# Autonomous floor sweeping robot

## Who needs it, and why
Warehouses, shopping centres and car parks sweep the same floors every day. They want a robot that does it alone, and that goes back to its dock to charge and be emptied.

## Goals
- Picks up dust, sand and litter up to the size of a bottle cap, from dry hard floors and short carpet.
- Sweeps a path at least 600 mm wide, and reaches right up to a wall.
- Sweeps at 0.7 m/s and travels at 0.9 m/s.
- Works 6 hours on a charge, at an average draw of 190 W.
- Holds 8 kg of grit, and at least 4.5 litres.
- Climbs and crosses 5° ramps with a full load.

## Limits
- Passes an 850 mm doorway and goes under racking at 550 mm; no longer than 850 mm, everything included.
- At most 70 kg empty. Two people lift it, with up to 350 N at each side.
- Indoors, dry and dusty.
- 50 robots a year.

## Dock (exists already)
- Two charging contacts, one above the other, 110 mm apart; their middle is 241 mm above the floor. 28.8 V, 15 A.
- A suction nozzle with a mouth of 120 × 54 mm rises from the dock's floor on the centre line.

## Safety
- Stops for people, obstacles and stair edges, whichever way it drives.
- Emergency stop following ISO 13850: it takes power from every motor, and letting it go restarts nothing.
- One person can push a dead robot away.

## Service
- The operator can take out the dirt container and any filter without tools.

---

**What 78 kg on a ramp asks for**

At the limits the robot weighs 70 kg and carries 8 kg. On 5° that takes 67 N, plus about 15 N of rolling resistance. On two 200 mm wheels this is 4.1 N·m each.

Six hours at 190 W is 1,140 Wh. A 25.6 V, 50 Ah lithium iron phosphate battery holds 1,280 Wh in 12 kg. Lead-acid at 35 Wh/kg would weigh 37 kg, and push a 60 kg robot to 85.

**Throwing the dirt, not sucking it**

A suction slot 320 mm wide and 10 high, at 20 m/s, moves 0.064 m³/s. At 2 kPa and 40% efficiency that is 320 W, more than the whole budget. So a roller brush throws the dirt up a ramp into a hopper, and a 30 W fan only keeps the dust in.

The roller is 150 mm across and 320 long. A 100 W motor with an 18 to 72 tooth belt gives it 1.2 N·m at 750 rpm. Two side brushes feed it, because a roller between the wheels cannot reach a wall.

**The hopper takes the room between the wheels**

Two 170 mm gearmotors in line with the axles would use 340 of the 386 mm between the side walls. They go above the deck instead, and drive the wheels by belts. The 12:1 gearbox and the 24 to 50 tooth belt make 25:1, which gives 6 N·m rated, 15 peak and 120 rpm at each wheel. The ramp needs 4.1.

The hopper is 328 mm wide inside. Level with the top of its ramp it has 156 cm² of section, so it holds 5.1 litres. A frame of 40 mm aluminium profile in place of 5 mm steel walls would take 70 mm of that width and leave 4.0 litres, which is too little.

**Keeping the roller on the floor**

Roller, hood and motor swing as one head about a cross axle, so the belt keeps its tension. A self-locking actuator lifts the bristles 26 mm for parking and follows 20 mm of wear. Its top pin floats 12 mm in slots: at the crest of a 5° ramp the floor rises about 9 mm under the roller. In a dip the roller leaves the floor for a moment, and a strip stays unswept; longer slots, which let the head drop as well, have to be worked out.

The head weighs about 6 kg and would press with some 50 N. At a friction of 0.5 that is 1.9 N·m, above the motor's rating. A spring carries 30 N near the actuator and leaves an estimated 26 N, or 1.0 N·m.

**Side brushes that reach past the body**

Each brush is 288 mm across, and its shaft is tilted 3° so that only the leading arc sweeps. The tips at the widest point then hang 7.5 mm up. Set 3 mm into the floor, the pair touches over about 686 mm and reaches 45 mm past the side. The brackets have 12 mm of downward slot, so 9 mm remain for wear.

**Filter and emptying port**

The pleated filter rides on the hopper and floats between two foam seals. A 25 N vibration motor shakes filter and frame, 0.55 kg in all, at over 4 g.

The dock's nozzle sets the port at 120 × 54 mm. Its lower edge is flush with the hopper floor, so no sill holds sand back. A worm gearmotor turns the flap and holds it shut without power.

**Steel frame, formed skin**

Side walls (5 mm) and deck (3 mm) are laser-cut S235, welded and powder coated; only the walls are bent. Tabs in slots locate the deck. Hopper, shelf and filter housing are sheet 5052 for low mass.

Fifty sets a year don't justify injection moulds for panels this large. The shells are vacuum formed from black ABS, which asks for draft and rounded edges, and splits the body at seams. The 27 bezels of the ultrasonic sensors, in three kinds, are sintered PA12: their angled horns need no tool.

The handles are milled 6061 on a 5 mm top deck. With 350 N on one side, at the worst place along the grip, the handle bar sees 22 MPa, the deck about 95 MPa if only a 60 mm strip carries, and the wall's flange about 39 MPa. The deck yields at about 190.

**Seeing a stair before the wheels reach it**

At 2 m/s², stopping from 0.8 m/s takes 160 mm. The drop sensors at the sweeping end see the floor about 280 mm ahead of the caster's swivel. At the other end they see 335 mm ahead of the drive wheels. The wheels could do 1.26 m/s, but that needs 397 mm, so I hold travel to 1 m/s, or 250 mm. Braking 78 kg down a 5° ramp takes 11 N·m a wheel, within the 15 N·m peak.

The lidar looks out 473 mm above the floor, over handles that end at 457. Ultrasonic pairs all round cover what lies lower, and a safety edge 410 mm long crosses the sweeping end.

**Power, stop and cables**

The stop button opens two relays in series, every motor loses power and the wheel brakes close. Only the key's start position restores it. On the computer's supply the lidar's small scan motor would run on, so the lidar has its own 12 V converter on the control board, behind the relays. It must restart after each stop, and the software holds the wheels until its scan is back. A pull knob opens both brakes by Bowden cable, so that the robot can be pushed.

The charging strips are stainless steel on an acetal plate. A relay keeps them dead until docked. The software opens it when the charging current ends. If it failed to, the relay alone would keep the strips live, and a long tool or a chain across them could burn someone. So a diode on the power board lets current flow only into the battery. A plain one would give off about 8 W while charging; I take a MOSFET with its controller, which at 2 mΩ and 15 A gives off 0.45 W.

Nose and hopper have blind-mate connectors, so no lead has to be unplugged by hand. The roller motor's cable has a loop under the deck, so that the head can swing.

**Bought parts**

Motors, actuator, belts, bearings, caster, brushes, battery, filter, lidar, computer and motor drivers are bought.

**Building and opening it**

The frame is welded and coated first. Then come caster, drives and wheels, the roller head from below, side brushes, filter housing and electronics, and the top deck. The battery slides in from the sweeping end before the shells close it. Hopper, nose and hatch go on near the end, and the brush discs last.

For service the operator opens the lid, takes out a thumb screw, pulls the nose off, draws the hopper and lifts the filter out.

**Check against the brief**

- Doorway, racking, length: met, at 744 mm wide, 497 high and 740 long.
- Mass: 60 kg is the budget, but my sum of the pieces is nearer 66. Under 70 either way; to be weighed.
- Lifting, 350 N a side: met, about 95 MPa at worst, half the deck's yield.
- Hopper: met, 5.1 litres. The 8 kg load is to be tested.
- Six hours: 6.7 by calculation, with little reserve for an ageing battery: below 89% of its capacity it falls short. A larger battery, or replacement at that point, has to be agreed with the buyer; running time is to be tested.
- Speeds: met by the drives, at 0.8 m/s sweeping and 1 m/s travelling.
- Ramp: torque is met. The lowest rigid point with new brushes, at the hopper's toe, is 12 mm up and keeps 5 mm at the crest. Tyre grip is to be tested. With worn brushes set down the full 12 mm, clearance is missed: the hubs' leading edges are about 3 mm up, where the foot of a ramp rises 6. They need shallower hubs or shorter slots.
- Path and wall: 686 mm and 45 mm past the side, with the brushes set down; to be tested.
- Pick-up of caps and sand, on floor and carpet: to be tested.
- Dock: contacts and port match its sizes; docking is to be tested.
- Stair edges: stopping distances fit only if braking starts within 150 ms when sweeping and 85 ms when travelling. That response time is to be worked out, and the stop tested on dusty floors.
- People and obstacles: missed for people as it stands; stopping for obstacles is to be tested. The safety edge is hollow over 17 mm, enough alone only to about 0.25 m/s, and the travelling end has none. Both ends depend on the rangers. Each end needs a safety-rated laser scanner near the floor that stops the wheels without the software and, unlike the stop relays, lets them go on once the way is clear; the pair costs power, and some of the 4 kg and 110 mm still free.
- Emergency stop: met in the circuit. All motors lose power, the lidar's too, and letting the button go restarts nothing. The red button still needs the yellow background that ISO 13850 asks for, and the assessment is still to come.
- Pushing a dead robot: to be tested.
- Service without tools: met.
- Dust: wheel and roller bearings are sealed and both circuit boards covered; to be tested.
- Volume: suits the processes; not costed.

**Before release**

1. Find room for the scanners, clear of the dock's nozzle and contacts, then redo length, mass and running time.
2. Revise the power board for the scanners.
3. Put the scanners into the model below, which doesn't have them yet; they hold up its release.
4. Settle the side brushes' hubs or slots, the roller head's longer slots and the stop button's yellow background, and put these into the model too.

design.py (build123d, millimetres) builds the pieces and their assembly, and ends with product, the parts list, where each made piece names the folder of its shop programs. Its other words: bodies: what moves as one, the first standing still; joins: how the copies of a body hold; joints: a tree, each at 0 in the pose drawn; stops: copies that meet at the end of a range; loops: pins that close a linkage; couples: gears, screws, belts and cables; rolls: how it runs on the floor; springs: their two ends; cables: drawn only; order: each copy with the way it comes from, and how far; show: about six seconds of the product at work; along: threaded on before the wire is fixed; bends: pressed aside as the other moves; carries: the load of its use; yearly: how many are made in a year; spec: the ratings, loads, sizes and flows of such a product; drives: what moves each axis; tools: tool points with their payload. Part 1 of 5:

FILE: design.py
"""Autonomous floor sweeper: formed ABS shells on a welded steel frame, two belt-driven wheels and a caster
a roller on a lifting head, two side brushes, and a hopper drawer with filter and emptying flap behind a nose that pulls off."""

import functools
import math

from build123d import *

# The nose with the light bar is at -x, the left side at -y. Shells and frame share one origin, on the floor under the middle.

# ---------------------------------------------------------------- skin
WALL, SEAM, GLUE = 3, 0.6, 0.1
HALF_L, HALF_W, FACE_HALF, SKIRT_Z, ROOF_Z, LEAN = 355, 295, 217, 28, 427, 2.5
FLANK_FRONT, FLANK_REAR, FLANK_TOP = -269, 290, 370
FRONT_SEAM_X, REAR_SEAM_X = -188, 184
HULL_R, STEP_R, STEP_DRAFT, STEP_Z, NOSE_R, NOSE_DRAFT = 12, 9, 14, 380, 8, 12
STEP_PLAN = [(-290, 0), (215, 0), (215, 189), (80, 274), (-172, 274), (-290, 186)]
NOSE_HALF, NOSE_FOOT, NOSE_TIP = 94, (-341, 320), (-310, 403)
TAIL_HALF, TAIL_FOOT, COVE_REACH, COVE_ANGLE = 126, (338, 330), 36, 30
TAIL_ROOT, TAIL_TIP = (150, ROOF_Z), (253, ROOF_Z - 2)  # its top falls by a degree, to leave the forming tool
DOCK_HALF, DOCK_BOTTOM, DOCK_DEPTH, DOCK_R = 120, 144, 7, 30
PLATE_W, PLATE_H, PLATE_T, PLATE_Z, PLATE_HOLES, PLATE_WINDOW = 196, 166, 4, 241, (170, 132), (140, 136)
CONTACT_W, CONTACT_H, CONTACT_T, CONTACT_PITCH, STUD_PITCH = 146, 30, 1.5, 110, 100
LIGHT_W, LIGHT_H, LIGHT_UP, LENS_W, LENS_H, LENS_DEPTH = 172, 46, 52, 158, 24, 6
INTAKE_W, INTAKE_Z = 380, 72  # litter passes under the rear shell
BADGE = [(-126, 211, 12), (158, 211, 12), (158, 324, 62), (-126, 324, 62)]
BADGE_DEPTH, BADGE_T = 8, 2
ARCH = [(-131, -20, 0), (181, -20, 0), (164, 174, 18), (-26, 171, 34)]
ARCH_DEPTH, ARCH_DRAFT = 18, 30
PANEL_HOLES = [(-214, 346), (-151, 355), (-13, 357), (129, 355), (228, 336), (187, 296), (-157, 296), (-155, 56)]
ROOF_HOLES = [(-172, -130), (-172, 130)]
ROOF_LUGS, LUG_SIZE = [(170, -147), (170, 147)], (10, 36, 14)  # reach before and behind the screw, width
EDGE_Z, EDGE_L, EDGE_H, EDGE_DEPTH, EDGE_RAIL, EDGE_LEAD_Y, EDGE_LEAD_D, EDGE_WAY_D = 86, 410, 26, 30, (16, 4), -100, 9, 12  # safety edge over the intake

# ---------------------------------------------------------------- sensors
POD = {"Upper": (70, 70, 10), "Middle": (70, 70, -20), "Low": (80, 48, -5)}  # width, height, upward look
POD_T, POD_WINDOW, POD_SCREW_INSET, POD_SINK = 2.5, (56, 34), 8, 5
CAN_D, CAN_L, CAN_PITCH = 16, 12, 24
UPPER_Z, CORNER_UPPER_Z, MIDDLE_Z, LOW_Z, DROP_Z, CAMERA_Z = 296, 284, 127, 58, 199, 113
COLUMN_Y, LOW_PITCH, SIDE_COLUMN_X, SIDE_UPPER_Z, REAR_POD, REAR_DROP_X = 172, 109, -215, 295, (245, 104), 236
REAR_UPPER_Z, REAR_LOW_Z, REAR_LOW_PITCH, REAR_DROP_Z, REAR_DROP_PITCH = 240, 130, 96, 272, 150
DROP_W, DROP_H, DROP_DEPTH, DROP_WALL = 54, 57, 28, 2
DROP_TILT, DROP_BOSS, DROP_EARS, BACKING_T = 32, 8, 30, 4.5  # the eye looks out over the lip of its pocket
SCOOP_W, SCOOP_FLARE = 34, 2.5
CAMERA_D = 24

# ---------------------------------------------------------------- roof
HANDLE_L, HANDLE_TOP, HANDLE_H, HANDLE_W, HANDLE_BAR, HANDLE_LEG, HANDLE_HOLES = 156, 110, 47, 21, 11, 24, 126
SIDE_HANDLE, REAR_HANDLE_X, SIDE_POCKET_Y, RIM_SIZE, RIM_LAP = (-42, 197), 196, 192, (76, 220), 5
POCKET_L, POCKET_W, POCKET_DEPTH, POCKET_DRAFT, RIM_R, FOOT_R = 204, 60, 10.5, 18, 8, 4
LIDAR_X, LIDAR_D, LIDAR_FOOT_D, LIDAR_FOOT_H, LIDAR_HEAD_H, LIDAR_HOLES = -45, 70, 62, 17, 56, 32
WELL_R, WELL_FLAT, LIDAR_BASE, LAMP_AT, LIDAR_WAY_D = 110, 54, 96, (37, -37), 14
BLADE_R, BLADE_W, BLADE_H, BLADE_T, BLADE_FOOT = 76, 18, 81, 3, 18
CAP_CORNER, CAP_SIDE, CAP_T = 98, 66, 3
HATCH_X, HATCH_Z, HATCH_SLOPE, HATCH_L, HATCH_W, HATCH_T = -213, 428, 6.5, 120, 170, 8
HATCH_HOLES, TUB_L, TUB_W, KEEPER_HOLES = (64, 140), 102, 128, [(-10, -57), (10, -57)]
LID_L, LID_W, LID_T, LATCH_Y, HINGE_L, HINGE_LEAF, HINGE_Z = 92, 97, 3, -27, 42, 17, 3
LATCH_L, BAR_W, BAR_T, BAR_X, BAR_NOTCH = HATCH_T + 0.5, 9, 3.5, (-258, -232, -165), (30, 152)  # bar: front, back of the cross piece, heel
CUP_X, CUP_L, CUP_W, CUP_Z, CUP_FLANGE, LOCK_X, TONGUE_W = -195, 62, 88, 392, 5, -243, 112  # the well under the lid
STOP_DOWN, PANEL_HOLE = 23, 22.4  # IEC 60947-5-1 mounting hole

# ---------------------------------------------------------------- frame
THICK, STEEL, THIN, RUBBER, FOAM_T, FOAM_SQUEEZED = 5, 3, 2, 3, 6, 4.4
WALL_Y, DECK_Z, TOP_Z = 193, 215, 410  # inside of the side walls, tops of the two decks
WALL_OUT, DECK_UNDER, TOP_UNDER = WALL_Y + THICK, DECK_Z - STEEL, TOP_Z - THICK
DECK_FRONT, DECK_TABS, TAB_W = -242, (-222, -20, 230), 24
WALL_NOSE, NOSE_STOP, NOSE_TRAVEL, NOSE_PLAY = -296, -256, 150, 0.5  # the nose's rib slides into slots of the walls, up to their ends
POSTS_X, POST_FLANGE = [(-182, -142), (108, 148)], 48
TOP_HOLES = [(-170, 160), (-170, 176), (118, 170), (138, 170)]
PANEL_FRAME_T, PANEL_STAYS = 4, [(-156, 326), (-156, 240), (185, 326), (185, 240)]
COVER_Y, COVER_TOP, COVER_FLANGE, COVER_STAYS, DEFLECTOR_HOLES = 268, 133, 40, [(-39, 114), (129, 85)], [(27, 107), (-8, 61)]
WHEEL_GUARD_X, WHEEL_GUARD_Z, WHEEL_GUARD_HOLES = -42, (135, 204), [(-57, 166), (-57, 194)]
REAR_HOLES, REAR_PLATE_Z, REAR_PLATE_H = (-176, -60, 60, 176), 222, 30  # low enough for the battery to slide out over it
BUMPER_H, BUMPER_FLANGE = 30, 24

# ---------------------------------------------------------------- wheels
AXLE_X, WHEEL_D, WHEEL_W, RIM_D, WHEEL_Y = -150, 200, 40, 180, 223
AXLE_Z = WHEEL_D / 2
WHEEL_BEARING, BEARING_GAP, AXLE_FLANGE_D, AXLE_FLANGE_T, AXLE_PCD, AXLE_PILOT, AXLE_SHOULDER = (17, 35, 10), 10, 60, 6, 42, 20, 22
HUB_BORE, HUB_LIP, HUB_LIP_D, HUB_WINDOW_D, HUB_WINDOW_PCD, PULLEY_PCD, PULLEY_W = 34.98, 5, 28, 50, 120, 52, 18  # bore N7: the outer rings turn under the load
DRIVE_BELT, DRIVE_SLOPE = (5, 24, 50, 535, 15), 70  # HTD pitch, teeth of both pulleys, length, width
DRIVE_D, DRIVE_L, DRIVE_PCD, DRIVE_PILOT, DRIVE_SHAFT, TENSION, JACK_Y = 62, 170, 52, 36, 14, 1.5, 180
BRAKE_LEVER, CASING_STOP = (50, -138), 22  # tip of the hand release: radius, and place along the motor; from it to the seat of a cable's casing
BOWDEN_D, BOWDEN_WIRE, BOWDEN_R, BOWDEN_Z, BOWDEN_LEAD = 4, 1.2, 25, 341, 12  # casing, 7 x 7 inner wire, bend radius; the corners under the knob and before the seat
CASTER_X, CASTER_H, CASTER_D, CASTER_W, CASTER_TRAIL, CASTER_HOLES = 250, 128, 100, 32, 30, (80, 60)
CASTER_CHEEK = CASTER_HOLES[1] / 2 + 23

# ---------------------------------------------------------------- roller head
ROLLER_X, ROLLER_D, ROLLER_L, ROLLER_CORE, ROLLER_BEARING, ROLLER_SCREW_PITCH = 12, 150, 320, 56, (15, 35, 11), 280
ROLLER_SHAFT_D, ROLLER_SEAT_D, HOUSING_BORE, ROLLER_FLOAT, ROLLER_END_D, ROLLER_FLAT = 18, 15.01, 35.02, 0.5, 14, 6  # seats k6, bores G7
ROLLER_AT, PIVOT_AT, PIVOT_D = (ROLLER_X, ROLLER_D / 2), (140, 110), 12
HEAD_Y, HEAD_T, HOOD, HEAD_BACK = 174, 4, [(108, 72), (108, 100), (48, 160), (-13, 160), (-39, 168)], -62
HOOD_Z = HOOD[2][1]
HEAD_OUT = HEAD_Y + HEAD_T
HOUSING_D, HOUSING_T, HOUSING_PILOT, HOUSING_PCD, HOUSING_LIP, HOUSING_COUNTERBORE = 62, 13, 40, 50, 2, (8, 5)
ROLLER_BELT, ROLLER_SLOPE, ROLLER_PULLEY_Y, ROLLER_PULLEY_W, PINION_HUB = (3, 18, 72, 396, 9), 41.5, 201, 13, (16, 7)
ROLLER_MOTOR_D, ROLLER_MOTOR_L, ROLLER_MOTOR_PCD, ROLLER_MOTOR_PILOT, ROLLER_TENSION = 57, 76, 48, 25, 2
GUARD, GUARD_H, GUARD_HOLES = [(-33, 16, 40), (45, 16, 40), (146, 170, 15), (121, 188, 15), (-33, 134, 34)], 26.5, [(28, 164), (101, 88)]
SIDE_SKIRT_Z, SIDE_SKIRT_SLOPE, SIDE_SKIRT_ENDS, SIDE_SKIRT_HOLES, SKIRT_GAP = 41, 7, (-68, 72), (-58, -22, 30, 62), 3  # along the clamp line, from under the roller's axis
REAR_SKIRT_Z, FRINGE_T, FRINGE_GAP, FINGER_W, STRIP_W, LONG_STRIP_L, WIPER_OUT = 82, 0.5, 8, 10, 16, 320, 15
LONG_STRIP_HOLES = (-138, -46, 46, 138)
LIFT_X, LIFT_LOW, LIFT_HIGH, ROD_D, LIFT_EYE, PIN_D = 10, 180, 350, 16, 43, 6
LIFT_RANGE, FLOAT = [-20, 26], 12  # at 0 new bristles touch the floor; 20 of wear are followed, and the top pin floats in slots
SPRING_X, SPRING_LOW, SPRING_HIGH = 38, 174, 335
LIFT_SLOT_X, LIFT_SLOT_L = LIFT_X + 6, 100  # in the deck; rod and spring swing along it as the head rises
SPRING_D, SPRING_WIRE, SPRING_COILS, SPRING_FREE, SPRING_TENSION = 15, 1.6, 62, 124, 10  # wound with that tension, in N; it bears part of the head's weight, from a new roller to a worn one

# ---------------------------------------------------------------- side brushes
BRUSH_X, BRUSH_Y, BRUSH_D, BRUSH_HUB_D, BRUSH_HUB_Z, BRUSH_TUFTS = 236, 228, 288, 110, 36, 90
BRUSH_TILT, BRUSH_WEAR = 3, 12  # only the leading arc sweeps; the bracket is let down in its slots as the bristles wear
BRUSH_POSTS, POST_D, STEADY_Z, BRUSH_SHELF_Z = [(152, 266), (280, 246)], 12, 44, 173
BRUSH_MOTOR_D, BRUSH_MOTOR_L, BRUSH_MOTOR_PCD, BRUSH_MOTOR_PILOT, BRUSH_MOTOR_SHAFT = 42, 125, 35, 25, 10
BRUSH_SHAFT_D, BRUSH_SHAFT_Z, BRUSH_SLEEVE_D, BRUSH_SLEEVE_L, BRUSH_FLATS, BRUSH_FLATS_L = 14, (28, 166), 22, 30, 10, 12
BRUSH_BOLTS = [(182, 145), (260, 145)]
BRUSH_EAR_R = 9  # the bracket's ear is rounded, and clears the rim of the arch when it is let down

# ---------------------------------------------------------------- hopper, filter and fan
HOPPER_Y, HOPPER_FLOOR, HOPPER_TOP, HOPPER_TRAVEL = 164, 30, DECK_UNDER - 1, 240
HOPPER_FRONT, RAIL_END, RAIL_W = DECK_FRONT - STEEL, -50, 23
RAMP = [(-47, 15), (-66, 34), (-80, 66), (-100, 130)]  # 156 cm2 by 328 lie behind it, level with its top: 5.1 litres, 8 kg of grit
LIP_LINE, LIP_UP = [(-64, 32), (-40, 8), (-40, 1.5)], 13  # the lip's foot hangs upright, and is too short to stay folded under
MOUTH, MOUTH_L, MOUTH_LEAN, BAFFLE = (-61, 139), 73, 15, [(-135, 186), (-190, 165)]  # the back leans along the path of the hood's wiper
GRIP_Z, GRIP_SIZE = 160, (110, 28, 16)
FLAP_SHAFT_D, FLAP_FLAT, FLAP_W, FLAP_BOTTOM, FLAP_SCREW_PITCH = 14, 5, 136, 23, 54
FLAP_AT = (HOPPER_FRONT - FOAM_SQUEEZED - STEEL - FLAP_FLAT, 92)
PORT_W, PORT_H, SEAL_W, FLAP_MOTOR_PITCH = 120, 54, 5, 52
PORT_Z = HOPPER_FLOOR + PORT_H / 2  # flush with the floor, and higher than the mouth is wide
FILTER_X, FILTER_Z, FILTER_L, FILTER_W, FILTER_H, FILTER_FOOT, FILTER_RIM, FILTER_PLAY = -184, 206, 112, 298, 50, 22, 10, 1
SEAT_Z, TUNNEL_W, TUNNEL_END = FILTER_Z - FOAM_SQUEEZED, FILTER_W + 9, FILTER_X + FILTER_L / 2 + 4
FILTER_ROOM = FILTER_Z + FILTER_H + STEEL + FOAM_SQUEEZED - DECK_Z  # filter and shaker frame float between two foam seals
FILTER_TOP = DECK_Z + FILTER_ROOM + THIN
FAN_D, FAN_H, FAN_INLET, FAN_BRIDGE, FAN_HOLES, SHAKER_Y, SHAKER_HOLES, SHAKER_BAY = 112, 44, 76, (132, 62), 40, -122, 56, 35

# ---------------------------------------------------------------- electrics
BATTERY_X, BATTERY_L, BATTERY_W, BATTERY_H, STRAP_X, STRAP_W, STRAP_FOOT = 160, 180, 300, 150, 16, 60, 26
SHELF_X, SHELF_L, SHELF_Z, SHELF_FLANGE = -83, 86, 336, 26
BOARD_T, BOARD_GAP = 1.6, 8
POWER_AT, POWER_SIZE, CONTROL_Y, CONTROL_SIZE = (4, -112), (104, 150), -100, (84, 160)
COMPUTER_Y, COMPUTER_SIZE, DRIVER_X, DRIVER_YS, DRIVER_SIZE = 100, (80, 120, 40), 5, (62, 112, 162), (88, 44, 28)
BATTERY_POSTS, BATTERY_PORT, SOCKET_H = [(20 - BATTERY_L / 2, -120), (20 - BATTERY_L / 2, -80)], (20 - BATTERY_L / 2, 110), 6
POWER_PLUGS = {"battery": (39, 0, 17.5, 10), "charge": (-6, -64, 17.5, 10), "key": (-30, -54, 8, 12), "stop": (16, 4, 14.5, 8), "control": (-14, 4, 34, 11),  # place, and room
               "driver 1": (-10, 66, 7.5, 12.5), "driver 2": (10, 66, 7.5, 12.5), "driver 3": (30, 66, 7.5, 12.5), "computer": (-30, 66, 10, 11)}
CONTROL_PLUGS = {**{name: (side * 34, y, 8, 4.5 + 2.5 * ways) for side, row in (
    (-1, {"flap": (-58, 5), "shaker": (-43, 2), "front pods": (-28, 4), "light": (-13, 2), "fan": (2, 4), "right pods": (20, 4), "computer": (38, 4), "lidar": (54, 2)}),
    (1, {"left pods": (-60, 4), "left brush": (-46, 2), "right brush": (-34, 2), "lamp": (16, 2), "lift": (32, 5), "drivers": (54, 4)})) for name, (y, ways) in row.items()},
    "supply": (34, -8, 11, 34), "rear pods": (-4, -73, 14.5, 8), "edge": (14, -73, 9.5, 8)}
STOP_RELAYS, CHARGE_RELAY, RELAY_SIZE, RELAY_GAP = [(16, 25), (-20, 25)], (24, -46), (30.4, 15.9, 25.2), 1.5  # AZSR131
COVER_WALL, POWER_ROOM, CONTROL_ROOM = 1.5, 18, 13
NOSE_JACK, NOSE_JACK_SIZE, HOPPER_JACK, HOPPER_JACK_SIZE = (-250, 242), (28, 15, 46), (-200, 150), (24, 22, 30)  # blind-mate connectors: mating face in the side view, sizes
DRIVER_PLUGS = {"motor": (-36, 0), "bus in": (20, -10), "bus out": (20, 10), "supply": (36, 0)}
COMPUTER_PLUGS = {"supply": (1, -40), "lidar": (1, 10), "bus": (-1, -50), "service": (-1, -28), "camera": (-1, 0)}

CLEAR = {3: 3.4, 4: 4.5, 5: 5.5, 6: 6.6, 8: 9}  # ISO 273 medium
PITCH = {3: 0.5, 4: 0.7, 5: 0.8, 6: 1, 8: 1.25}
TAPPED = 16  # depth of the blind M5 and M6 holes
CLINCH_HOLE, PT_D, PT_PILOT, PT_CLEAR = {4: 5.4, 5: 6.4}, 2.5, 1.9, 2.8  # clinch nuts; thread-forming screws for plastics
BASE, TOP = (Align.CENTER, Align.CENTER, Align.MIN), (Align.CENTER, Align.CENTER, Align.MAX)


# ================================================================ places
def sin(a):
    return math.sin(math.radians(a))


def cos(a):
    return math.cos(math.radians(a))


def tan(a):
    return math.tan(math.radians(a))


def left(y):
    """The upright plane y to the left of the middle, facing out; its coordinates are x and z."""
    return Plane.XZ.offset(y)


def across(x=0):
    """The plane across the robot at x; its coordinates are y and z."""
    return Plane.YZ.offset(x)


def level(z):
    return Plane.XY.offset(z)


def at(plane, points):
    return [Location(plane) * Pos(*p) if isinstance(plane, Plane) else plane * Pos(*p) for p in points]


def grid(w, h, centre=(0, 0)):
    return [(centre[0] + a * w / 2, centre[1] + b * h / 2) for a in (-1, 1) for b in (-1, 1)]


def ring(pcd, count, centre=(0, 0), start=45):
    return [(centre[0] + pcd / 2 * cos(start + k * 360 / count), centre[1] + pcd / 2 * sin(start + k * 360 / count)) for k in range(count)]


def out(places, by):
    return [p * Pos(0, 0, by) for p in places]


def behind(places, by):
    """The same holes, entered from the far side."""
    return [p * Pos(0, 0, -by) * Rot(180, 0, 0) for p in places]


def right(places):
    """The places of the left side, mirrored to the right."""
    flip = lambda v: Vector(v.X, -v.Y, v.Z)
    return [Location(Plane(flip(p.origin), -flip(p.x_dir), flip(p.z_dir))) for p in map(Plane, places)]


def both(places):
    return [*places, *right(places)]


def leaning(x, z):
    """The point at height z on an end face that stands at x on the skirt line."""
    return x - math.copysign(tan(LEAN), x) * (z - SKIRT_Z), z


def end_face(x, z):
    way = math.copysign(1, x)
    return Plane((leaning(x, z)[0], 0, z), (0, way, 0), (way * cos(LEAN), 0, sin(LEAN)))


def corner_face(end_x, flank_x, z):
    """The middle of a left corner chamfer at height z."""
    way = math.copysign(1, end_x)
    along = Vector(end_x - flank_x, HALF_W - FACE_HALF, 0) * way
    return Plane((leaning((end_x + flank_x) / 2, z)[0], -(FACE_HALF + HALF_W) / 2, z), along, along.cross(Vector(-way * sin(LEAN), 0, cos(LEAN))))


def slope_face(foot, tip, up, way):
    """The plane through two points of the side view, so far from the first toward the second."""
    along = (Vector(tip[0], 0, tip[1]) - Vector(foot[0], 0, foot[1])).normalized()
    return Plane(Vector(foot[0], 0, foot[1]) + along * up, (0, way, 0), Vector(0, way, 0).cross(along))


def front(z, *ys):
    return at(end_face(-HALF_L, z), [(-y, 0) for y in ys])


def rear(z, *ys):
    return at(end_face(HALF_L, z), [(y, 0) for y in ys])


def bezels(upper, middle=(), low=()):
    """The faces of the pod bezels that lie on the skin at these places."""
    return {kind: out(places, POD_T) for kind, places in zip(POD, (upper, middle, low))}


def belt_centres(pitch, small, large, length, width):
    free = length - (small + large) * pitch / 2
    return (free + math.sqrt(free**2 - 8 * ((large - small) * pitch / math.pi / 2) ** 2)) / 4


def pulley_r(pitch, teeth):
    return pitch * (teeth / math.pi / 2 - 0.12)


def toward(start, distance, angle):
    return start[0] + distance * cos(angle), start[1] + distance * sin(angle)


SIDE, PANEL_IN = left(HALF_W), HALF_W - WALL
FRONT_PODS = bezels(front(UPPER_Z, -COLUMN_Y, COLUMN_Y) + both([Location(corner_face(-HALF_L, FLANK_FRONT, CORNER_UPPER_Z))]),
                    front(MIDDLE_Z, -COLUMN_Y + 4) + both([Location(corner_face(-HALF_L, FLANK_FRONT, MIDDLE_Z))]),
                    front(LOW_Z, *[k * LOW_PITCH for k in (-1.5, -0.5, 0.5, 1.5)]) + both([Location(corner_face(-HALF_L, FLANK_FRONT, LOW_Z))]))
LEFT_PODS = bezels(at(SIDE, [(SIDE_COLUMN_X, SIDE_UPPER_Z)]), at(SIDE, [(SIDE_COLUMN_X, MIDDLE_Z), REAR_POD]), at(SIDE, [(SIDE_COLUMN_X, LOW_Z)]))
RIGHT_PODS = {kind: right(places) for kind, places in LEFT_PODS.items()}
REAR_PODS = bezels(both([Location(corner_face(HALF_L, FLANK_REAR, REAR_UPPER_Z))]), low=rear(REAR_LOW_Z, *[k * REAR_LOW_PITCH for k in (-1.5, -0.5, 0.5, 1.5)]))
PODS = {kind: FRONT_PODS[kind] + LEFT_PODS[kind] + RIGHT_PODS[kind] + REAR_PODS[kind] for kind in POD}
CAMERA = out(front(CAMERA_Z, 0), POD_T)[0]
FRONT_DROPS, LEFT_DROPS = front(DROP_Z, -COLUMN_Y, COLUMN_Y), at(SIDE, [(SIDE_COLUMN_X, DROP_Z), (REAR_DROP_X, DROP_Z)])
REAR_DROPS = rear(REAR_DROP_Z, -REAR_DROP_PITCH, 0, REAR_DROP_PITCH)
DROPS = FRONT_DROPS + both(LEFT_DROPS) + REAR_DROPS
DROP_EYE = Pos(0, DROP_H / 2, -DROP_DEPTH / 2 - 3) * Rot(-90 - DROP_TILT, 0, 0) * Pos(0, 0, DROP_BOSS)
DROP_HOLES = [(-DROP_EARS / 2, 0), (DROP_EARS / 2, 0)]


def pod_holes(kind):
    return grid(POD[kind][0] - 2 * POD_SCREW_INSET, POD[kind][1] - 2 * POD_SCREW_INSET)


def pod_screws(pods):
    return [s for kind, places in pods.items() for p in places for s in at(p, pod_holes(kind))]


def pod_aim(kind):
    return Pos(0, 0, -POD_SINK) * Rot(-POD[kind][2], 0, 0)


def rangers(pods):
    return [p * pod_aim(kind) for kind, places in pods.items() for p in places]


SHELL_PODS = [FRONT_PODS, LEFT_PODS, RIGHT_PODS, REAR_PODS]
RANGERS = [p for pods in SHELL_PODS for p in rangers(pods)]
CAMERA_SCREWS = at(CAMERA, pod_holes("Low"))
POD_SCREWS = [s for pods in SHELL_PODS for s in pod_screws(pods)]
DOCK = end_face(-HALF_L, PLATE_Z).offset(-DOCK_DEPTH)
PLATE_SCREWS = at(DOCK.offset(PLATE_T), grid(*PLATE_HOLES))
CONTACTS = at(DOCK.offset(PLATE_T), [(0, CONTACT_PITCH / 2), (0, -CONTACT_PITCH / 2)])
STUDS = at(DOCK.offset(PLATE_T), grid(STUD_PITCH, CONTACT_PITCH))
LIGHT = Location(slope_face(NOSE_FOOT, NOSE_TIP, LIGHT_UP, -1))
LIGHT_HOLES, LIGHT_BACK = [(-60, 19), (60, -19)], -LENS_DEPTH - 3
STOP = Location(slope_face(TAIL_FOOT, TAIL_TIP, math.dist(TAIL_FOOT, TAIL_TIP) - STOP_DOWN, 1))
REAR, BUMPER = end_face(HALF_L, REAR_PLATE_Z), end_face(HALF_L, EDGE_Z)
REAR_SCREWS, EDGE_SCREWS = at(REAR, [(y, 4) for y in REAR_HOLES]), at(BUMPER.offset(EDGE_RAIL[1]), [(y, 0) for y in REAR_HOLES])
EDGE_LEAD = at(BUMPER, [(EDGE_LEAD_Y, 0)])
PANEL_SCREWS, ROOF_SCREWS, LUG_SCREWS = at(SIDE, PANEL_HOLES), at(level(ROOF_Z), ROOF_HOLES), at(level(ROOF_Z), ROOF_LUGS)

HANDLES = [Pos(SIDE_HANDLE[0], -SIDE_HANDLE[1], TOP_Z), Pos(*SIDE_HANDLE, TOP_Z), Pos(REAR_HANDLE_X, 0, TOP_Z) * Rot(0, 0, 90)]
POCKETS = [Pos(SIDE_HANDLE[0], -SIDE_POCKET_Y), Pos(SIDE_HANDLE[0], SIDE_POCKET_Y), Pos(REAR_HANDLE_X, 0) * Rot(0, 0, 90)]
HANDLE_SCREWS = behind([s for h in HANDLES for s in at(h, [(-HANDLE_HOLES / 2, 0), (HANDLE_HOLES / 2, 0)])], THICK)
LIDAR = Pos(LIDAR_X, 0, TOP_Z + STEEL)
LIDAR_WAYS = [Pos(), Pos(*LAMP_AT)]
LIDAR_SCREWS = behind(at(LIDAR, grid(LIDAR_HOLES, LIDAR_HOLES)), STEEL + THICK)
BLADES = [LIDAR * Rot(0, 0, a) * Pos(BLADE_R, 0) for a in (0, 120, 240)]
BLADE_HOLE = BLADE_FOOT - 5.5
BLADE_SCREWS = [b * Pos(0, -BLADE_HOLE, BLADE_T) for b in BLADES]
CAP_SCREWS = [b * Pos(-3, BLADE_HOLE, BLADE_H + CAP_T) for b in BLADES]
HATCH = Pos(HATCH_X, 0, HATCH_Z) * Rot(0, -HATCH_SLOPE, 0)
HATCH_SCREWS = [Pos(HATCH_X + x, y, HATCH_Z + x * tan(HATCH_SLOPE) - 0.5) for x, y in grid(*HATCH_HOLES)]
KEEPER_SCREWS, LOCK = at(HATCH, KEEPER_HOLES), Pos(LOCK_X, 0, TOP_Z + BAR_T)
HINGE = HATCH * Pos(0, LID_W / 2 + 0.3)
HINGE_HOLES = [(-13, 11), (13, 11)]
HINGE_SCREWS, LID_SCREWS = out(at(HINGE, HINGE_HOLES), HINGE_Z), out(at(HINGE * Rot(0, 0, 180), HINGE_HOLES), HINGE_Z)
LATCH = HATCH * Pos(0, LATCH_Y)
LATCH_CAM = behind([LATCH], LATCH_L + 0.05)[0]
KEY_SWITCH, SERVICE_PORT, BRAKE_KNOB = at(Pos(CUP_X, 0, CUP_Z + WALL), [(-13, 25), (-13, -25), (13, 0)])

TOP_SCREWS = at(level(TOP_Z), [(x, side * y) for side in (-1, 1) for x, y in TOP_HOLES])
PANEL_STAY_AT, COVER_STAY_AT = at(left(WALL_OUT), PANEL_STAYS), at(left(WALL_OUT), COVER_STAYS)
PANEL_STAY_L, COVER_STAY_L = PANEL_IN - PANEL_FRAME_T - WALL_OUT, COVER_Y - THIN - STEEL - WALL_OUT
DEFLECTOR_SCREWS, WHEEL_GUARD_SCREWS = at(left(COVER_Y), DEFLECTOR_HOLES), at(left(WALL_OUT + THIN), WHEEL_GUARD_HOLES)

AXLE = at(left(WALL_OUT), [(AXLE_X, AXLE_Z)])
WHEEL = out(AXLE, WHEEL_Y - WALL_OUT)
BEARING_SEAT = WHEEL_W - HUB_LIP - 2 * WHEEL_BEARING[2] - BEARING_GAP  # from the wheel's inner face to its first bearing
AXLE_SHOULDER_L = WHEEL_Y - WALL_OUT + BEARING_SEAT
AXLE_L = WHEEL_Y - WALL_OUT + WHEEL_W - HUB_LIP - 0.5
WHEEL_BEARINGS = both(out(WHEEL, BEARING_SEAT) + out(WHEEL, BEARING_SEAT + WHEEL_BEARING[2] + BEARING_GAP))
AXLE_SCREWS = out(at(AXLE[0], ring(AXLE_PCD, 4)), AXLE_FLANGE_T)
PULLEY_SCREWS = behind(at(WHEEL[0], ring(PULLEY_PCD, 4)), PULLEY_W - 6)
DRIVE_AT = toward((AXLE_X, AXLE_Z), belt_centres(*DRIVE_BELT), DRIVE_SLOPE)
DRIVE_FACE, DRIVE_HOLES = at(left(WALL_Y), [DRIVE_AT]), ring(DRIVE_PCD, 4, DRIVE_AT, DRIVE_SLOPE + 45)
DRIVE, DRIVE_SCREWS = [DRIVE_FACE[0] * Rot(0, 0, DRIVE_SLOPE - 90)], at(left(WALL_OUT), DRIVE_HOLES)
DRIVE_ROTOR = [DRIVE[0] * Rot(0, 0, 180)]  # key and set screw face the open side of the belt
DRIVE_PULLEY = out(DRIVE_ROTOR, WHEEL_Y - PULLEY_W - WALL_Y)
JACK_NUTS = both([Pos(DRIVE_AT[0], -JACK_Y, DECK_Z)])
JACKS = out(JACK_NUTS, DRIVE_AT[1] - DRIVE_D / 2 - 3.5 - DECK_Z)  # their heads push the gearboxes up the slots, and tension the belts
CASTER = Pos(CASTER_X, 0, CASTER_H)
CASTER_BOLTS = behind(at(CASTER, grid(*CASTER_HOLES)), STEEL)

ROLLER = at(left(0), [ROLLER_AT])[0]
HOUSING = out([ROLLER], HEAD_OUT)
HOUSING_SCREWS = out(at(HOUSING[0], ring(HOUSING_PCD, 3, start=90)), HOUSING_T - HOUSING_COUNTERBORE[1])
ROLLER_BEARING_Y = HEAD_OUT + HOUSING_T - HOUSING_LIP - ROLLER_FLOAT - ROLLER_BEARING[2]
ROLLER_HALVES = [ROLLER, ROLLER * Rot(0, 0, 180)]
ROLLER_SEATS = [Pos(0, 14, side * ROLLER_SCREW_PITCH / 2) * Rot(-90, 0, 0) for side in (-1, 1)]
ROLLER_SCREWS = [shell * seat for shell in ROLLER_HALVES for seat in ROLLER_SEATS]
ROLLER_MOTOR_AT = toward(ROLLER_AT, belt_centres(*ROLLER_BELT), ROLLER_SLOPE)
ROLLER_MOTOR, ROLLER_MOTOR_HOLES = right(at(left(HEAD_Y), [ROLLER_MOTOR_AT]))[0], ring(ROLLER_MOTOR_PCD, 4, ROLLER_MOTOR_AT, ROLLER_SLOPE + 45)
ROLLER_MOTOR_SCREWS, ROLLER_MOTOR_CASE = right(at(left(HEAD_OUT), ROLLER_MOTOR_HOLES)), ROLLER_MOTOR * Rot(0, 0, -ROLLER_SLOPE)
ROLLER_PULLEY, ROLLER_PINION = right(at(left(ROLLER_PULLEY_Y), [ROLLER_AT, ROLLER_MOTOR_AT]))
ROLLER_MOTOR_SHAFT_L = ROLLER_PULLEY_Y + ROLLER_PULLEY_W + PINION_HUB[1] - HEAD_Y
GUARD_SCREWS = at(left(WALL_OUT + STEEL), GUARD_HOLES)
PIVOT = at(left(HEAD_OUT), [PIVOT_AT])
SKIRT_LINE = Pos(ROLLER_X, SIDE_SKIRT_Z) * Rot(0, 0, -SIDE_SKIRT_SLOPE)
SIDE_SKIRT_SCREWS = at(Location(left(HEAD_OUT)) * SKIRT_LINE, [(u, 0) for u in SIDE_SKIRT_HOLES])
REAR_SKIRT = Location(Plane((HOOD[0][0], 0, REAR_SKIRT_Z), (0, 1, 0), (1, 0, 0)))
WIPER = Location(slope_face(HOOD[-1], HOOD[-2], STRIP_W / 2 + 2, 1).offset(THIN))
LIP = Location(slope_face(RAMP[0], RAMP[1], LIP_UP, 1))
LONG_STRIPS = [place * Pos(0, 0, t) for place, t in ((REAR_SKIRT, FRINGE_T), (WIPER, THIN), (LIP, THIN))]
REAR_SKIRT_SCREWS, WIPER_SCREWS, LIP_SCREWS = (out(at(p, [(y, 0) for y in LONG_STRIP_HOLES]), THIN) for p in LONG_STRIPS)
LIFT_PINS = [at(left(gap / 2 + 0.5 + STEEL), [point])[0] for gap, point in (
    (ROD_D, (LIFT_X, LIFT_LOW)), (LIFT_EYE, (LIFT_X, LIFT_HIGH)), (ROD_D, (SPRING_X, SPRING_LOW)), (LIFT_EYE, (SPRING_X, SPRING_HIGH)))]
SPRING_HOOK = (PIN_D + SPRING_WIRE) / 2  # from a pin's axis to the wire of the hook round it
SPRING_L = SPRING_HIGH - SPRING_LOW + 2 * SPRING_HOOK
PIN_GRIP = [ROD_D + 1 + 2 * STEEL + 0.3, LIFT_EYE + 1 + 2 * STEEL + 0.3]

TILT = Pos(BRUSH_X, 0) * Rot(0, BRUSH_TILT, 0) * Pos(-BRUSH_X, 0)  # of each brush unit on its wall
BRUSH = [TILT * Pos(BRUSH_X, -BRUSH_Y)]
BRUSH_POST_AT = at(TILT * Pos(0, 0, STEADY_Z + STEEL), [(x, -y) for x, y in BRUSH_POSTS])
POST_L = BRUSH_SHELF_Z - STEADY_Z - 2 * STEEL
BRUSH_MOTOR_SCREWS = behind(at(BRUSH[0] * Pos(0, 0, BRUSH_SHELF_Z), ring(BRUSH_MOTOR_PCD, 4)), STEEL)
BRUSH_BOLT_AT = at(TILT * Location(left(WALL_OUT + STEEL)), BRUSH_BOLTS)
BRUSH_SET_Z = BRUSH_SHAFT_Z[1] - 11

RAILS = [Pos((DECK_FRONT + RAIL_END) / 2, side * (WALL_Y - RAIL_W / 2), HOPPER_TOP - THIN) for side in (-1, 1)]
HOPPER_FACE = Location(across(HOPPER_FRONT))
NOSE_SOCKET, HOPPER_SOCKET = (Pos(x, size[1] / 2 - WALL_Y, z) for (x, z), size in ((NOSE_JACK, NOSE_JACK_SIZE), (HOPPER_JACK, HOPPER_JACK_SIZE)))
SOCKET_SCREWS = at(left(WALL_OUT), [(x + size[0] / 2, z + side * (size[2] / 2 - 7)) for (x, z), size in ((NOSE_JACK, NOSE_JACK_SIZE), (HOPPER_JACK, HOPPER_JACK_SIZE)) for side in (-1, 1)])
NOSE_PLUG_SCREWS = behind(at(level(DECK_UNDER), [(NOSE_JACK[0] - x, NOSE_SOCKET.position.Y) for x in (9, 21)]), 0)
HOPPER_PLUG_HOLES = at(left(HOPPER_Y + THIN), [(HOPPER_JACK[0] - HOPPER_JACK_SIZE[0] / 2, HOPPER_JACK[1] + side * (HOPPER_JACK_SIZE[2] / 2 + 7)) for side in (-1, 1)])
FLAP = at(left(0), [FLAP_AT])[0]
FLAP_FACE = Location(Plane((FLAP_AT[0] + FLAP_FLAT, 0, FLAP_AT[1]), (0, 1, 0), (1, 0, 0)))
FLAP_SCREWS = behind(at(FLAP_FACE, [(k * FLAP_SCREW_PITCH, 0) for k in (-1, 0, 1)]), 2 * FLAP_FLAT)
FLAP_MOTOR = FLAP * Pos(0, 0, HOPPER_Y + THIN)
FLAP_MOTOR_HOLES = at(FLAP_MOTOR, [(0, -FLAP_MOTOR_PITCH / 2), (0, FLAP_MOTOR_PITCH / 2)])
FLAP_SET_Y = HOPPER_Y - 8
FILTER = Pos(FILTER_X, 0, DECK_Z)
FILTER_SCREWS = out(at(FILTER, grid(FILTER_L - 20, TUNNEL_W + FILTER_FOOT + 6, (3, 0))), THIN)
SHAKER_FRAME = Pos(FILTER_X, 0, FILTER_Z + FILTER_H + STEEL)
FAN = Pos(FILTER_X, 0, FILTER_TOP)
FAN_BRIDGE_HOLES, SHAKER_FEET = at(FAN, grid(40, FAN_BRIDGE[0] + 28)), at(SHAKER_FRAME, [(-SHAKER_HOLES / 2, SHAKER_Y), (SHAKER_HOLES / 2, SHAKER_Y)])
FAN_SCREWS = out(at(FAN, ring(FAN_HOLES, 4)), FAN_BRIDGE[1] + THIN)

BATTERY = Pos(BATTERY_X, 0, DECK_Z)
STRAP_HOLES = grid(STRAP_W - 24, BATTERY_W + STRAP_FOOT + 8, (STRAP_X, 0))
SHELF_SCREWS = at(left(WALL_OUT), [(SHELF_X + x, SHELF_Z - SHELF_FLANGE + 9) for x in (-28, 28)])
POWER, CONTROL = Pos(*POWER_AT, DECK_Z + BOARD_GAP), Pos(SHELF_X, CONTROL_Y, SHELF_Z + BOARD_GAP)
POWER_HOLES, CONTROL_HOLES = (grid(w - 10, h - 10) for w, h in (POWER_SIZE, CONTROL_SIZE))
BOARD_POSTS = out(at(POWER, POWER_HOLES) + at(CONTROL, CONTROL_HOLES), -BOARD_GAP)
COMPUTER, DRIVERS = Pos(SHELF_X, COMPUTER_Y, SHELF_Z), at(level(DECK_Z), [(DRIVER_X, y) for y in DRIVER_YS])
COMPUTER_HOLES, DRIVER_HOLES = grid(COMPUTER_SIZE[0] - 20, COMPUTER_SIZE[1] + 12), [(k * (DRIVER_SIZE[0] / 2 + 6), 0) for k in (-1, 1)]
DRIVER_SCREWS = out([s for d in DRIVERS for s in at(d, DRIVER_HOLES)], THIN)
DECK_WAYS = [(72, -180), (85, 168), (316, EDGE_LEAD_Y), (316, 100)]  # grommets for the cables that pass the deck
GROMMET_D, HARNESS_Z, BUS_D = 20, 376, 2.5


# ================================================================ sketches and holes
def outline(corners, bulge=None, grow=0):
    """A closed outline through corners (u, v, fillet); bulge gives the radius of the sides that are arcs."""
    with BuildSketch() as sketch:
        with BuildLine():
            for k, (a, b) in enumerate(zip(corners, [*corners[1:], corners[0]])):
                RadiusArc(a[:2], b[:2], bulge[k]) if k in (bulge or {}) else Line(a[:2], b[:2])
        make_face()
        for u, v, radius in corners:
            if radius:
                fillet(sketch.vertices().sort_by_distance((u, v, 0))[0], radius)
        if grow:
            offset(amount=grow, kind=Kind.INTERSECTION)
    face = sketch.sketch.face()
    return face if face.normal_at().Z > 0 else -face


def rounded(w, h, radius, centre=(0, 0)):
    (u0, v0), _, _, (u1, v1) = grid(w, h, centre)
    return outline([(u0, v0, radius), (u1, v0, radius), (u1, v1, radius), (u0, v1, radius)])


def bent(line, t):
    """The section of a sheet t thick that lies to the left of the line, bent with an inside radius of t."""
    points = [Vector(*p) for p in line]
    normals = [Vector(0, 0, 1).cross(b - a).normalized() for a, b in zip(points, points[1:])]
    near, far = [], []
    for p, a, b in zip(points, [normals[0], *normals], [*normals, normals[-1]]):
        q, turn = p + (a + b) * t / (1 + a.dot(b)), round(a.cross(b).Z, 6)
        near.append((p.X, p.Y, 2 * t if turn > 0 else t if turn else 0))
        far.append((q.X, q.Y, t if turn > 0 else 2 * t if turn else 0))
    return outline(near + far[::-1])


def drilled(places, d, depth):
    with Locations(*places):
        Hole(d / 2, depth)


def blind(places, d, depth):
    with Locations(*places):
        Cylinder(d / 2, depth, align=TOP, mode=Mode.SUBTRACT)


def sunk(places, size, depth):
    """Clearance holes with the countersink of ISO 10642."""
    with Locations(*places):
        Hole(CLEAR.get(size, size + 0.3) / 2, depth)
        Cone(0, 1.12 * size, 1.12 * size, align=TOP, mode=Mode.SUBTRACT)


def turned(profile, mode=Mode.ADD):
    """Revolves a half section (radius, z) about z."""
    revolve(Plane.XZ * outline([(r, z, 0) for r, z in profile]), Axis.Z, mode=mode)


# ================================================================ the skin; "inset" gives the surface that far inside it
def crown(inset):
    return outline([(*leaning(-HALF_L, -20), 0), (*leaning(-HALF_L, 339), 8), (-327, 362, 14), (-186, ROOF_Z, 80), (186, ROOF_Z, 25), (329, 354, 14),
                    (*leaning(HALF_L, 330), 8), (*leaning(HALF_L, -20), 0)], {2: 420, 4: 520}, -inset)


def flank(inset, bottom=-20):
    return outline([(*leaning(FLANK_FRONT, bottom), 0), (*leaning(FLANK_FRONT, 311), 8), (-247, 336, 14), (-178, FLANK_TOP, 60), (182, FLANK_TOP, 25), (268, 326, 14),
                    (*leaning(FLANK_REAR, 306), 8), (*leaning(FLANK_REAR, bottom), 0)], {2: 130, 4: 200}, -inset)


def hull(inset):
    """The right half of the body: the crown, and a broad chamfer from it to the flank."""
    y = FACE_HALF - 0.38 * inset
    with BuildPart() as part:
        extrude(left(0) * crown(inset), y, dir=(0, 1, 0))
        bevel = loft([left(-y) * crown(inset), left(-HALF_W) * (Pos(0.09 * inset, 0.15 * inset) * flank(1.39 * inset))], ruled=True, mode=Mode.PRIVATE)
        add(Solid(Shell([Face(f.outer_wire()) if f.is_planar else f for f in bevel.faces()])))
        fillet([e for e in part.edges() if abs(e.center().Y - y) < 0.01 and e.center().Z > 5], HULL_R - inset)
    return part.part


def roof_step(inset):
    """The plateau that carries the side handles; its foot meets the chamfer without a blend"""
    with BuildPart() as part:
        with BuildSketch(level(STEP_Z - 30)) as plan:
            Polygon(*STEP_PLAN, align=None)
            fillet(plan.vertices().group_by(Axis.Y)[-1], 40)
            mirror(about=Plane.XZ)
            offset(amount=30 * tan(STEP_DRAFT) - inset / cos(STEP_DRAFT), kind=Kind.INTERSECTION)
        extrude(amount=85, taper=STEP_DRAFT)
        extrude(left(0) * crown(inset), HALF_W, dir=(0, 1, 0), mode=Mode.INTERSECT)
        tops = [e for f in part.faces() if f.normal_at().Z > 0.6 for e in f.edges()]
        fillet([e for f in part.faces() if f.normal_at().Y > 0.3 for e in f.edges() if e in tops], STEP_R - inset)
    return part.part


def nose(inset):
    return outline([(*NOSE_FOOT, 0), (*NOSE_TIP, 10), (-200, ROOF_Z, 100), (-150, ROOF_Z, 0), (-150, NOSE_FOOT[1], 0)], {1: 600}, -inset)


def tail(inset):
    return outline([(TAIL_ROOT[0], TAIL_FOOT[1], 0), (*TAIL_ROOT, 0), (*TAIL_TIP, 10), (*TAIL_FOOT, 0)], grow=-inset)


def raised(profile, half, inset):
    """The right half of the nose or the tail: a side profile between drafted cheeks."""
    with BuildPart() as part:
        cheeks = [(side * (half + tan(NOSE_DRAFT) * drop), ROOF_Z - drop, 0) for side, drop in ((-1, 120), (1, 120), (1, -20), (-1, -20))]
        extrude(across() * outline(cheeks, grow=-inset), HALF_L, both=True)
        extrude(left(0) * profile(inset), HALF_W, dir=(0, 1, 0), mode=Mode.INTERSECT)
        fillet([e for e in part.faces().sort_by(Axis.Y)[-1].edges() if e.center().Z > 340 and abs(e.center().X) > 160], NOSE_R - inset)
    return part.part


def cove(profile, half, way, inset):
    """The blend at the foot of a cheek is a slope from the crown."""
    start = Pos(way * COVE_REACH, half - NOSE_R - inset / 2, ROOF_Z - 1) * Rot(NOSE_DRAFT, 0, 0) * Pos(0, 0, -ROOF_Z)
    with BuildPart() as part:
        extrude(start * (left(0) * crown(inset)), 1.5 * COVE_REACH, dir=(-way * cos(COVE_ANGLE), sin(COVE_ANGLE), 0))
        extrude(left(0) * profile(inset + 1.5), HALF_W, dir=(0, 1, 0), mode=Mode.INTERSECT)
    return part.part


def recess(places, floor, depth, inset, draft=45):
    """Sinks the outline floor(grow) so deep at each place, with drafted walls that are rounded at foot and rim."""
    grow, rise = inset * tan(45 - draft / 2), depth + inset + 2
    with BuildPart() as plug:
        loft([level(-depth - inset) * floor(grow), level(2) * floor(grow + rise * tan(draft))], ruled=True)
        extrude(level(0.05 - inset) * floor(grow + rise * tan(draft) + RIM_R), inset + 3)
        fillet(plug.faces().sort_by(Axis.Z)[0].edges(), FOOT_R + inset)
        fillet([e for f in plug.faces() for wire in f.inner_wires() for e in wire.edges()], RIM_R - inset)
    with Locations(*places):
        add(plug.part, mode=Mode.SUBTRACT)


def windows(places, shape, depth=8):
    with BuildPart() as plug:
        extrude(shape, depth, both=True)
    with Locations(*places):
        add(plug.part, mode=Mode.SUBTRACT)


@functools.cache
def pod_outline(kind, grow=0):
    """A cushion: each side bulges by 2."""
    chords, radius = [size - 4 + 2 * grow for size in POD[kind][:2]], 9 + grow
    (u0, v0), _, _, (u1, v1) = grid(*chords)
    return outline([(u0, v0, radius), (u1, v0, radius), (u1, v1, radius), (u0, v1, radius)], {k: -chords[k % 2] ** 2 / 16 for k in range(4)})

def pod_openings(pods):
    windows([p for places in pods.values() for p in places], rounded(*POD_WINDOW, 8))
    drilled(pod_screws(pods), PT_CLEAR, 9)


def drop_window(grow=0):
    return rounded(DROP_W + 2 * DROP_WALL + 2 * grow, DROP_H + 2 * DROP_WALL + 2 * grow, 4 + grow)


def light_window(grow=0):
    return rounded(LIGHT_W + 2 * grow, LIGHT_H + 2 * grow, 6 + grow)


def well(grow=0):
    return outline([(*toward(toward((0, 0), WELL_R, a), side * WELL_FLAT / 2, a + 90), 16) for a in (0, 120, 240) for side in (-1, 1)], grow=grow)


def pocket(grow=0):
    return rounded(POCKET_L - 6 + 2 * grow, POCKET_W - 6 + 2 * grow, 8 + grow)


def tub(grow=0):
    return rounded(TUB_L + 2 * grow, TUB_W + 2 * grow, 24 + grow, (HATCH_X, 0))


def bar_notch():
    return rounded(*BAR_NOTCH, 4, (FRONT_SEAM_X, 0))


def rim_outline(grow=0):
    return rounded(RIM_SIZE[0] + 2 * grow, RIM_SIZE[1] + 2 * grow, 19 + grow, (REAR_HANDLE_X, 0))


def cup(grow=0):
    return rounded(CUP_L + 2 * grow, CUP_W + 2 * grow, 10 + grow, (CUP_X, 0))


def dock(grow):
    return rounded(2 * (DOCK_HALF + grow), 260 + 2 * grow, DOCK_R + grow, (0, 130))


@functools.cache
def skin(inset):
    with BuildPart() as part:
        add(hull(inset).fuse(roof_step(inset), tol=0.001))
        add([cove(nose, NOSE_HALF, -1, inset), cove(tail, TAIL_HALF, 1, inset)])
        recess([slope_face(NOSE_FOOT, NOSE_TIP, -60, -1).offset(DOCK_DEPTH + 1)], dock, DOCK_DEPTH + 2, inset)
        add([raised(nose, NOSE_HALF, inset), raised(tail, TAIL_HALF, inset)])
        recess([end_face(-HALF_L, DOCK_BOTTOM)], dock, DOCK_DEPTH, inset)
        mirror(about=Plane.XZ)
    return part.part


FRONT_SEATS = {**FRONT_PODS, "Low": [*FRONT_PODS["Low"], CAMERA]}
ROOF_WELLS = [(Pos(LIDAR_X, 0), well), *[(place, pocket) for place in POCKETS]]


def zone(x0, x1, z0, z1, half=PANEL_IN - 0.2):
    """Trims the piece to this box."""
    with Locations((x0, 0, z0)):
        Box(x1 - x0, 2 * half, z1 - z0, align=(Align.MIN, Align.CENTER, Align.MIN), mode=Mode.INTERSECT)


def front_form(inset):
    with BuildPart() as part:
        add(skin(inset))
        zone(-400, FRONT_SEAM_X + 8, 0, 500, 300)
    return part.part


def top_form(inset):
    with BuildPart() as part:
        add(skin(inset))
        zone(FRONT_SEAM_X - 8, REAR_SEAM_X + 8, FLANK_TOP - 16, 500, 300)
        for place, floor in ROOF_WELLS:
            recess([Pos(0, 0, ROOF_Z) * place], floor, POCKET_DEPTH, inset, POCKET_DRAFT)
    return part.part


def rear_form(inset):
    with BuildPart() as part:
        add(skin(inset))
        zone(REAR_SEAM_X - 8, 400, 0, 500, 300)
    return part.part


def arch(grow=0):
    return outline(ARCH, grow=grow - ARCH_DEPTH * tan(ARCH_DRAFT))


def badge(grow=0):
    return outline(BADGE, grow=grow - 2)


def panel_form(inset):
    with BuildPart() as part:
        extrude(SIDE.offset(-inset) * rounded(600, 420, 1, (10, 180)), -42)
        recess([SIDE], arch, ARCH_DEPTH, inset, ARCH_DRAFT)
        recess([SIDE], badge, BADGE_DEPTH, inset)
    return part.part


# ================================================================ shells
def make_front_shell():
    with BuildPart() as part:
        add(front_form(0))
        add(front_form(WALL), mode=Mode.SUBTRACT)
        zone(-400, FRONT_SEAM_X - SEAM / 2, SKIRT_Z, 500)
        pod_openings(FRONT_SEATS)
        windows(FRONT_DROPS, drop_window(GLUE))
        windows([DOCK], rounded(*PLATE_WINDOW, 8))
        windows([LIGHT], light_window(0.3))
        extrude(level(CUP_Z) * tub(1), 50, mode=Mode.SUBTRACT)
        drilled(PLATE_SCREWS, CLEAR[4], 12)
        drilled(HATCH_SCREWS[:2], PT_CLEAR, 18)
    return part.part


def make_top_shell():
    with BuildPart() as part:
        add(top_form(0))
        add(top_form(WALL), mode=Mode.SUBTRACT)
        zone(FRONT_SEAM_X + SEAM / 2, REAR_SEAM_X - SEAM / 2, FLANK_TOP - 12, 500)
        for place, floor in ROOF_WELLS:
            extrude(Pos(0, 0, TOP_Z) * place * floor(-FOOT_R), 20, mode=Mode.SUBTRACT)
        for notch in (tub(1), bar_notch()):
            extrude(level(CUP_Z) * notch, 50, mode=Mode.SUBTRACT)
        sunk(ROOF_SCREWS + LUG_SCREWS, 3, 8)
    return part.part


def intake():
    return rounded(INTAKE_W, 2 * (INTAKE_Z - SKIRT_Z), 20)


def make_rear_shell():
    with BuildPart() as part:
        add(rear_form(0))
        add(rear_form(WALL), mode=Mode.SUBTRACT)
        zone(REAR_SEAM_X + SEAM / 2, 400, SKIRT_Z, 500)
        extrude(level(CUP_Z) * rim_outline(GLUE), 50, mode=Mode.SUBTRACT)
        pod_openings(REAR_PODS)
        windows(REAR_DROPS, drop_window(GLUE))
        windows([end_face(HALF_L, SKIRT_Z)], intake())
        drilled([STOP], PANEL_HOLE, 8)
        drilled(REAR_SCREWS + EDGE_SCREWS, CLEAR[4], 10)
        drilled(EDGE_LEAD, EDGE_WAY_D, 8)
    return part.part


def pocket_form(inset):
    with BuildPart() as part:
        extrude(level(TOP_Z - 10) * rim_outline(), ROOF_Z - inset - TOP_Z + 10)
        recess([Pos(0, 0, ROOF_Z) * POCKETS[2]], pocket, POCKET_DEPTH, inset, POCKET_DRAFT)
    return part.part


def make_pocket_rim():
    """The rear shell could not leave its tool with this half of the handle's pocket, so it is set in"""
    roof = slope_face(TAIL_TIP, TAIL_ROOT, 0, 1)
    with BuildPart() as part:
        extrude(level(TOP_Z) * rim_outline(RIM_LAP), ROOF_Z - TOP_Z)
        split(bisect_by=roof.offset(-WALL - GLUE), keep=Keep.BOTTOM)
        extrude(level(TOP_Z) * rim_outline(), ROOF_Z - TOP_Z)
        split(bisect_by=roof.offset(-WALL - THIN))
        extrude(level(TOP_Z) * rim_outline(-3), ROOF_Z - TOP_Z, mode=Mode.SUBTRACT)
        add(pocket_form(0) - pocket_form(WALL))
        split(bisect_by=roof, keep=Keep.BOTTOM)
        extrude(Pos(0, 0, TOP_Z) * POCKETS[2] * pocket(-FOOT_R), 20, mode=Mode.SUBTRACT)
        zone(REAR_SEAM_X + SEAM / 2, 400, TOP_Z, 500)
    return part.part


def make_roof_lug():
    """Glued under the rear shell; the top shell's screw clamps it to the top deck"""
    (before, after, width), x = LUG_SIZE, ROOF_LUGS[0][0]
    with BuildPart() as part:
        extrude(level(TOP_Z) * rounded(before + after, width, 3, (x + (after - before) / 2, 0)), ROOF_Z - TOP_Z)
        extrude(left(0) * crown(WALL + 0.02), width, both=True, mode=Mode.INTERSECT)
        drilled([Pos(x, 0, ROOF_Z)], CLEAR[3], ROOF_Z - TOP_Z)
    return part.part


@functools.cache
def make_left_panel():
    with BuildPart() as part:
        add(panel_form(0))
        add(panel_form(WALL), mode=Mode.SUBTRACT)
        extrude(SIDE.offset(1) * flank(0, SKIRT_Z), -25, mode=Mode.INTERSECT)
        extrude(SIDE * arch(-FOOT_R), -25, mode=Mode.SUBTRACT)
        pod_openings(LEFT_PODS)
        windows(LEFT_DROPS, drop_window(GLUE))
        sunk(PANEL_SCREWS, 3, 5)
    return part.part


def mirrored(shape):
    with BuildPart() as part:
        add(shape)
        mirror(about=Plane.XZ, mode=Mode.REPLACE)
    return part.part


def make_right_panel():
    return mirrored(make_left_panel())


BADGE_X = (BADGE[0][0] + BADGE[1][0]) / 2


def make_name_plate():
    with BuildPart() as part:
        extrude(Pos(-BADGE_X, 0) * badge(-3), BADGE_T)
    return part.part


# ================================================================ fittings of the shells
def pod_bezel(kind):
    aim = pod_aim(kind)
    with BuildPart() as part:
        extrude(pod_outline(kind), -POD_T)
        fillet(part.faces().sort_by(Axis.Z)[-1].edges(), 1.5)
        extrude(level(-POD_T) * rounded(POD_WINDOW[0] - 1, POD_WINDOW[1] - 1, 12), -16)
        with Locations(aim * Pos(0, 0, -CAN_L + 4)):
            Box(70, 60, 20, align=TOP, mode=Mode.SUBTRACT)
        for rise, spread in ((0, 3), (12, 14)):
            with BuildSketch(Plane(aim).offset(rise)):
                SlotCenterToCenter(CAN_PITCH, CAN_D + spread)
        loft(mode=Mode.SUBTRACT)
        if POD[kind][2] < 0:  # those that look down have a flat chute under the transducers
            chute = [rounded(SCOOP_W + 2 * flare, 4 + flare, 1, (0, -CAN_D / 2 - 1 - flare / 2)) for flare in (0, 3 * SCOOP_FLARE)]
            loft([Plane(aim).offset(rise) * section for rise, section in zip((0.3, 12), chute)], mode=Mode.SUBTRACT)
        drilled(at(aim, [(-CAN_PITCH / 2, 0), (CAN_PITCH / 2, 0)]), CAN_D + 0.4, CAN_L)
        sunk(at(Plane.XY, pod_holes(kind)), PT_D, POD_T)
    return part.part


def make_upper_pod_bezel():
    return pod_bezel("Upper")


def make_middle_pod_bezel():
    return pod_bezel("Middle")


def make_low_pod_bezel():
    return pod_bezel("Low")


def backing(kind):
    """Glued behind the skin; the bezel's screws cut their thread in it"""
    width, height = (size - 5 for size in POD[kind][:2])
    with BuildPart() as part:
        extrude(rounded(width, height, 7), -BACKING_T)
        extrude(rounded(POD_WINDOW[0] + 0.4, POD_WINDOW[1] + 0.4, 8), -BACKING_T, mode=Mode.SUBTRACT)
        drilled(at(Plane.XY, pod_holes(kind)), PT_PILOT, BACKING_T)
    return part.part


def make_square_backing():
    return backing("Upper")


def make_low_backing():
    return backing("Low")


def make_camera_bezel():
    with BuildPart() as part:
        extrude(pod_outline("Low"), -POD_T)
        fillet(part.faces().sort_by(Axis.Z)[-1].edges(), 1.5)
        Cylinder(CAMERA_D / 2 + 4, 10, align=TOP)
        CounterSinkHole(CAMERA_D / 2 + 0.2, CAMERA_D / 2 + 3, 10, 90)
        blind([Pos(25, -3)], 8, 1)
        sunk(at(Plane.XY, pod_holes("Low")), PT_D, POD_T)
    return part.part


def make_drop_pocket():
    top = DROP_H / 2
    with BuildPart() as part:
        extrude(Pos(0, -0.2) * drop_window(-0.2), -DROP_DEPTH - 4)  # it sits on the sill of its window, with play on the other three sides
        with Locations(DROP_EYE):
            Box(DROP_EARS + 7, 13, DROP_BOSS + 3, align=TOP)
        extrude(across() * outline([(-top - 3, -4, 0), (top + 3, -DROP_DEPTH - 5, 0), (top + 3, -40, 0), (-top - 3, -40, 0)]), DROP_W, both=True, mode=Mode.SUBTRACT)
        extrude(level(-WALL) * rounded(DROP_W + 14, DROP_H - 8, 3), -2)
        extrude(across() * outline([(-top, 0, 0), (top, -DROP_DEPTH, 2), (top, 0, 0)]), DROP_W / 2, both=True, mode=Mode.SUBTRACT)
        drilled([DROP_EYE], 8.4, DROP_BOSS + 4)
        blind(at(DROP_EYE, DROP_HOLES), PT_PILOT, DROP_BOSS - 1)
    return part.part
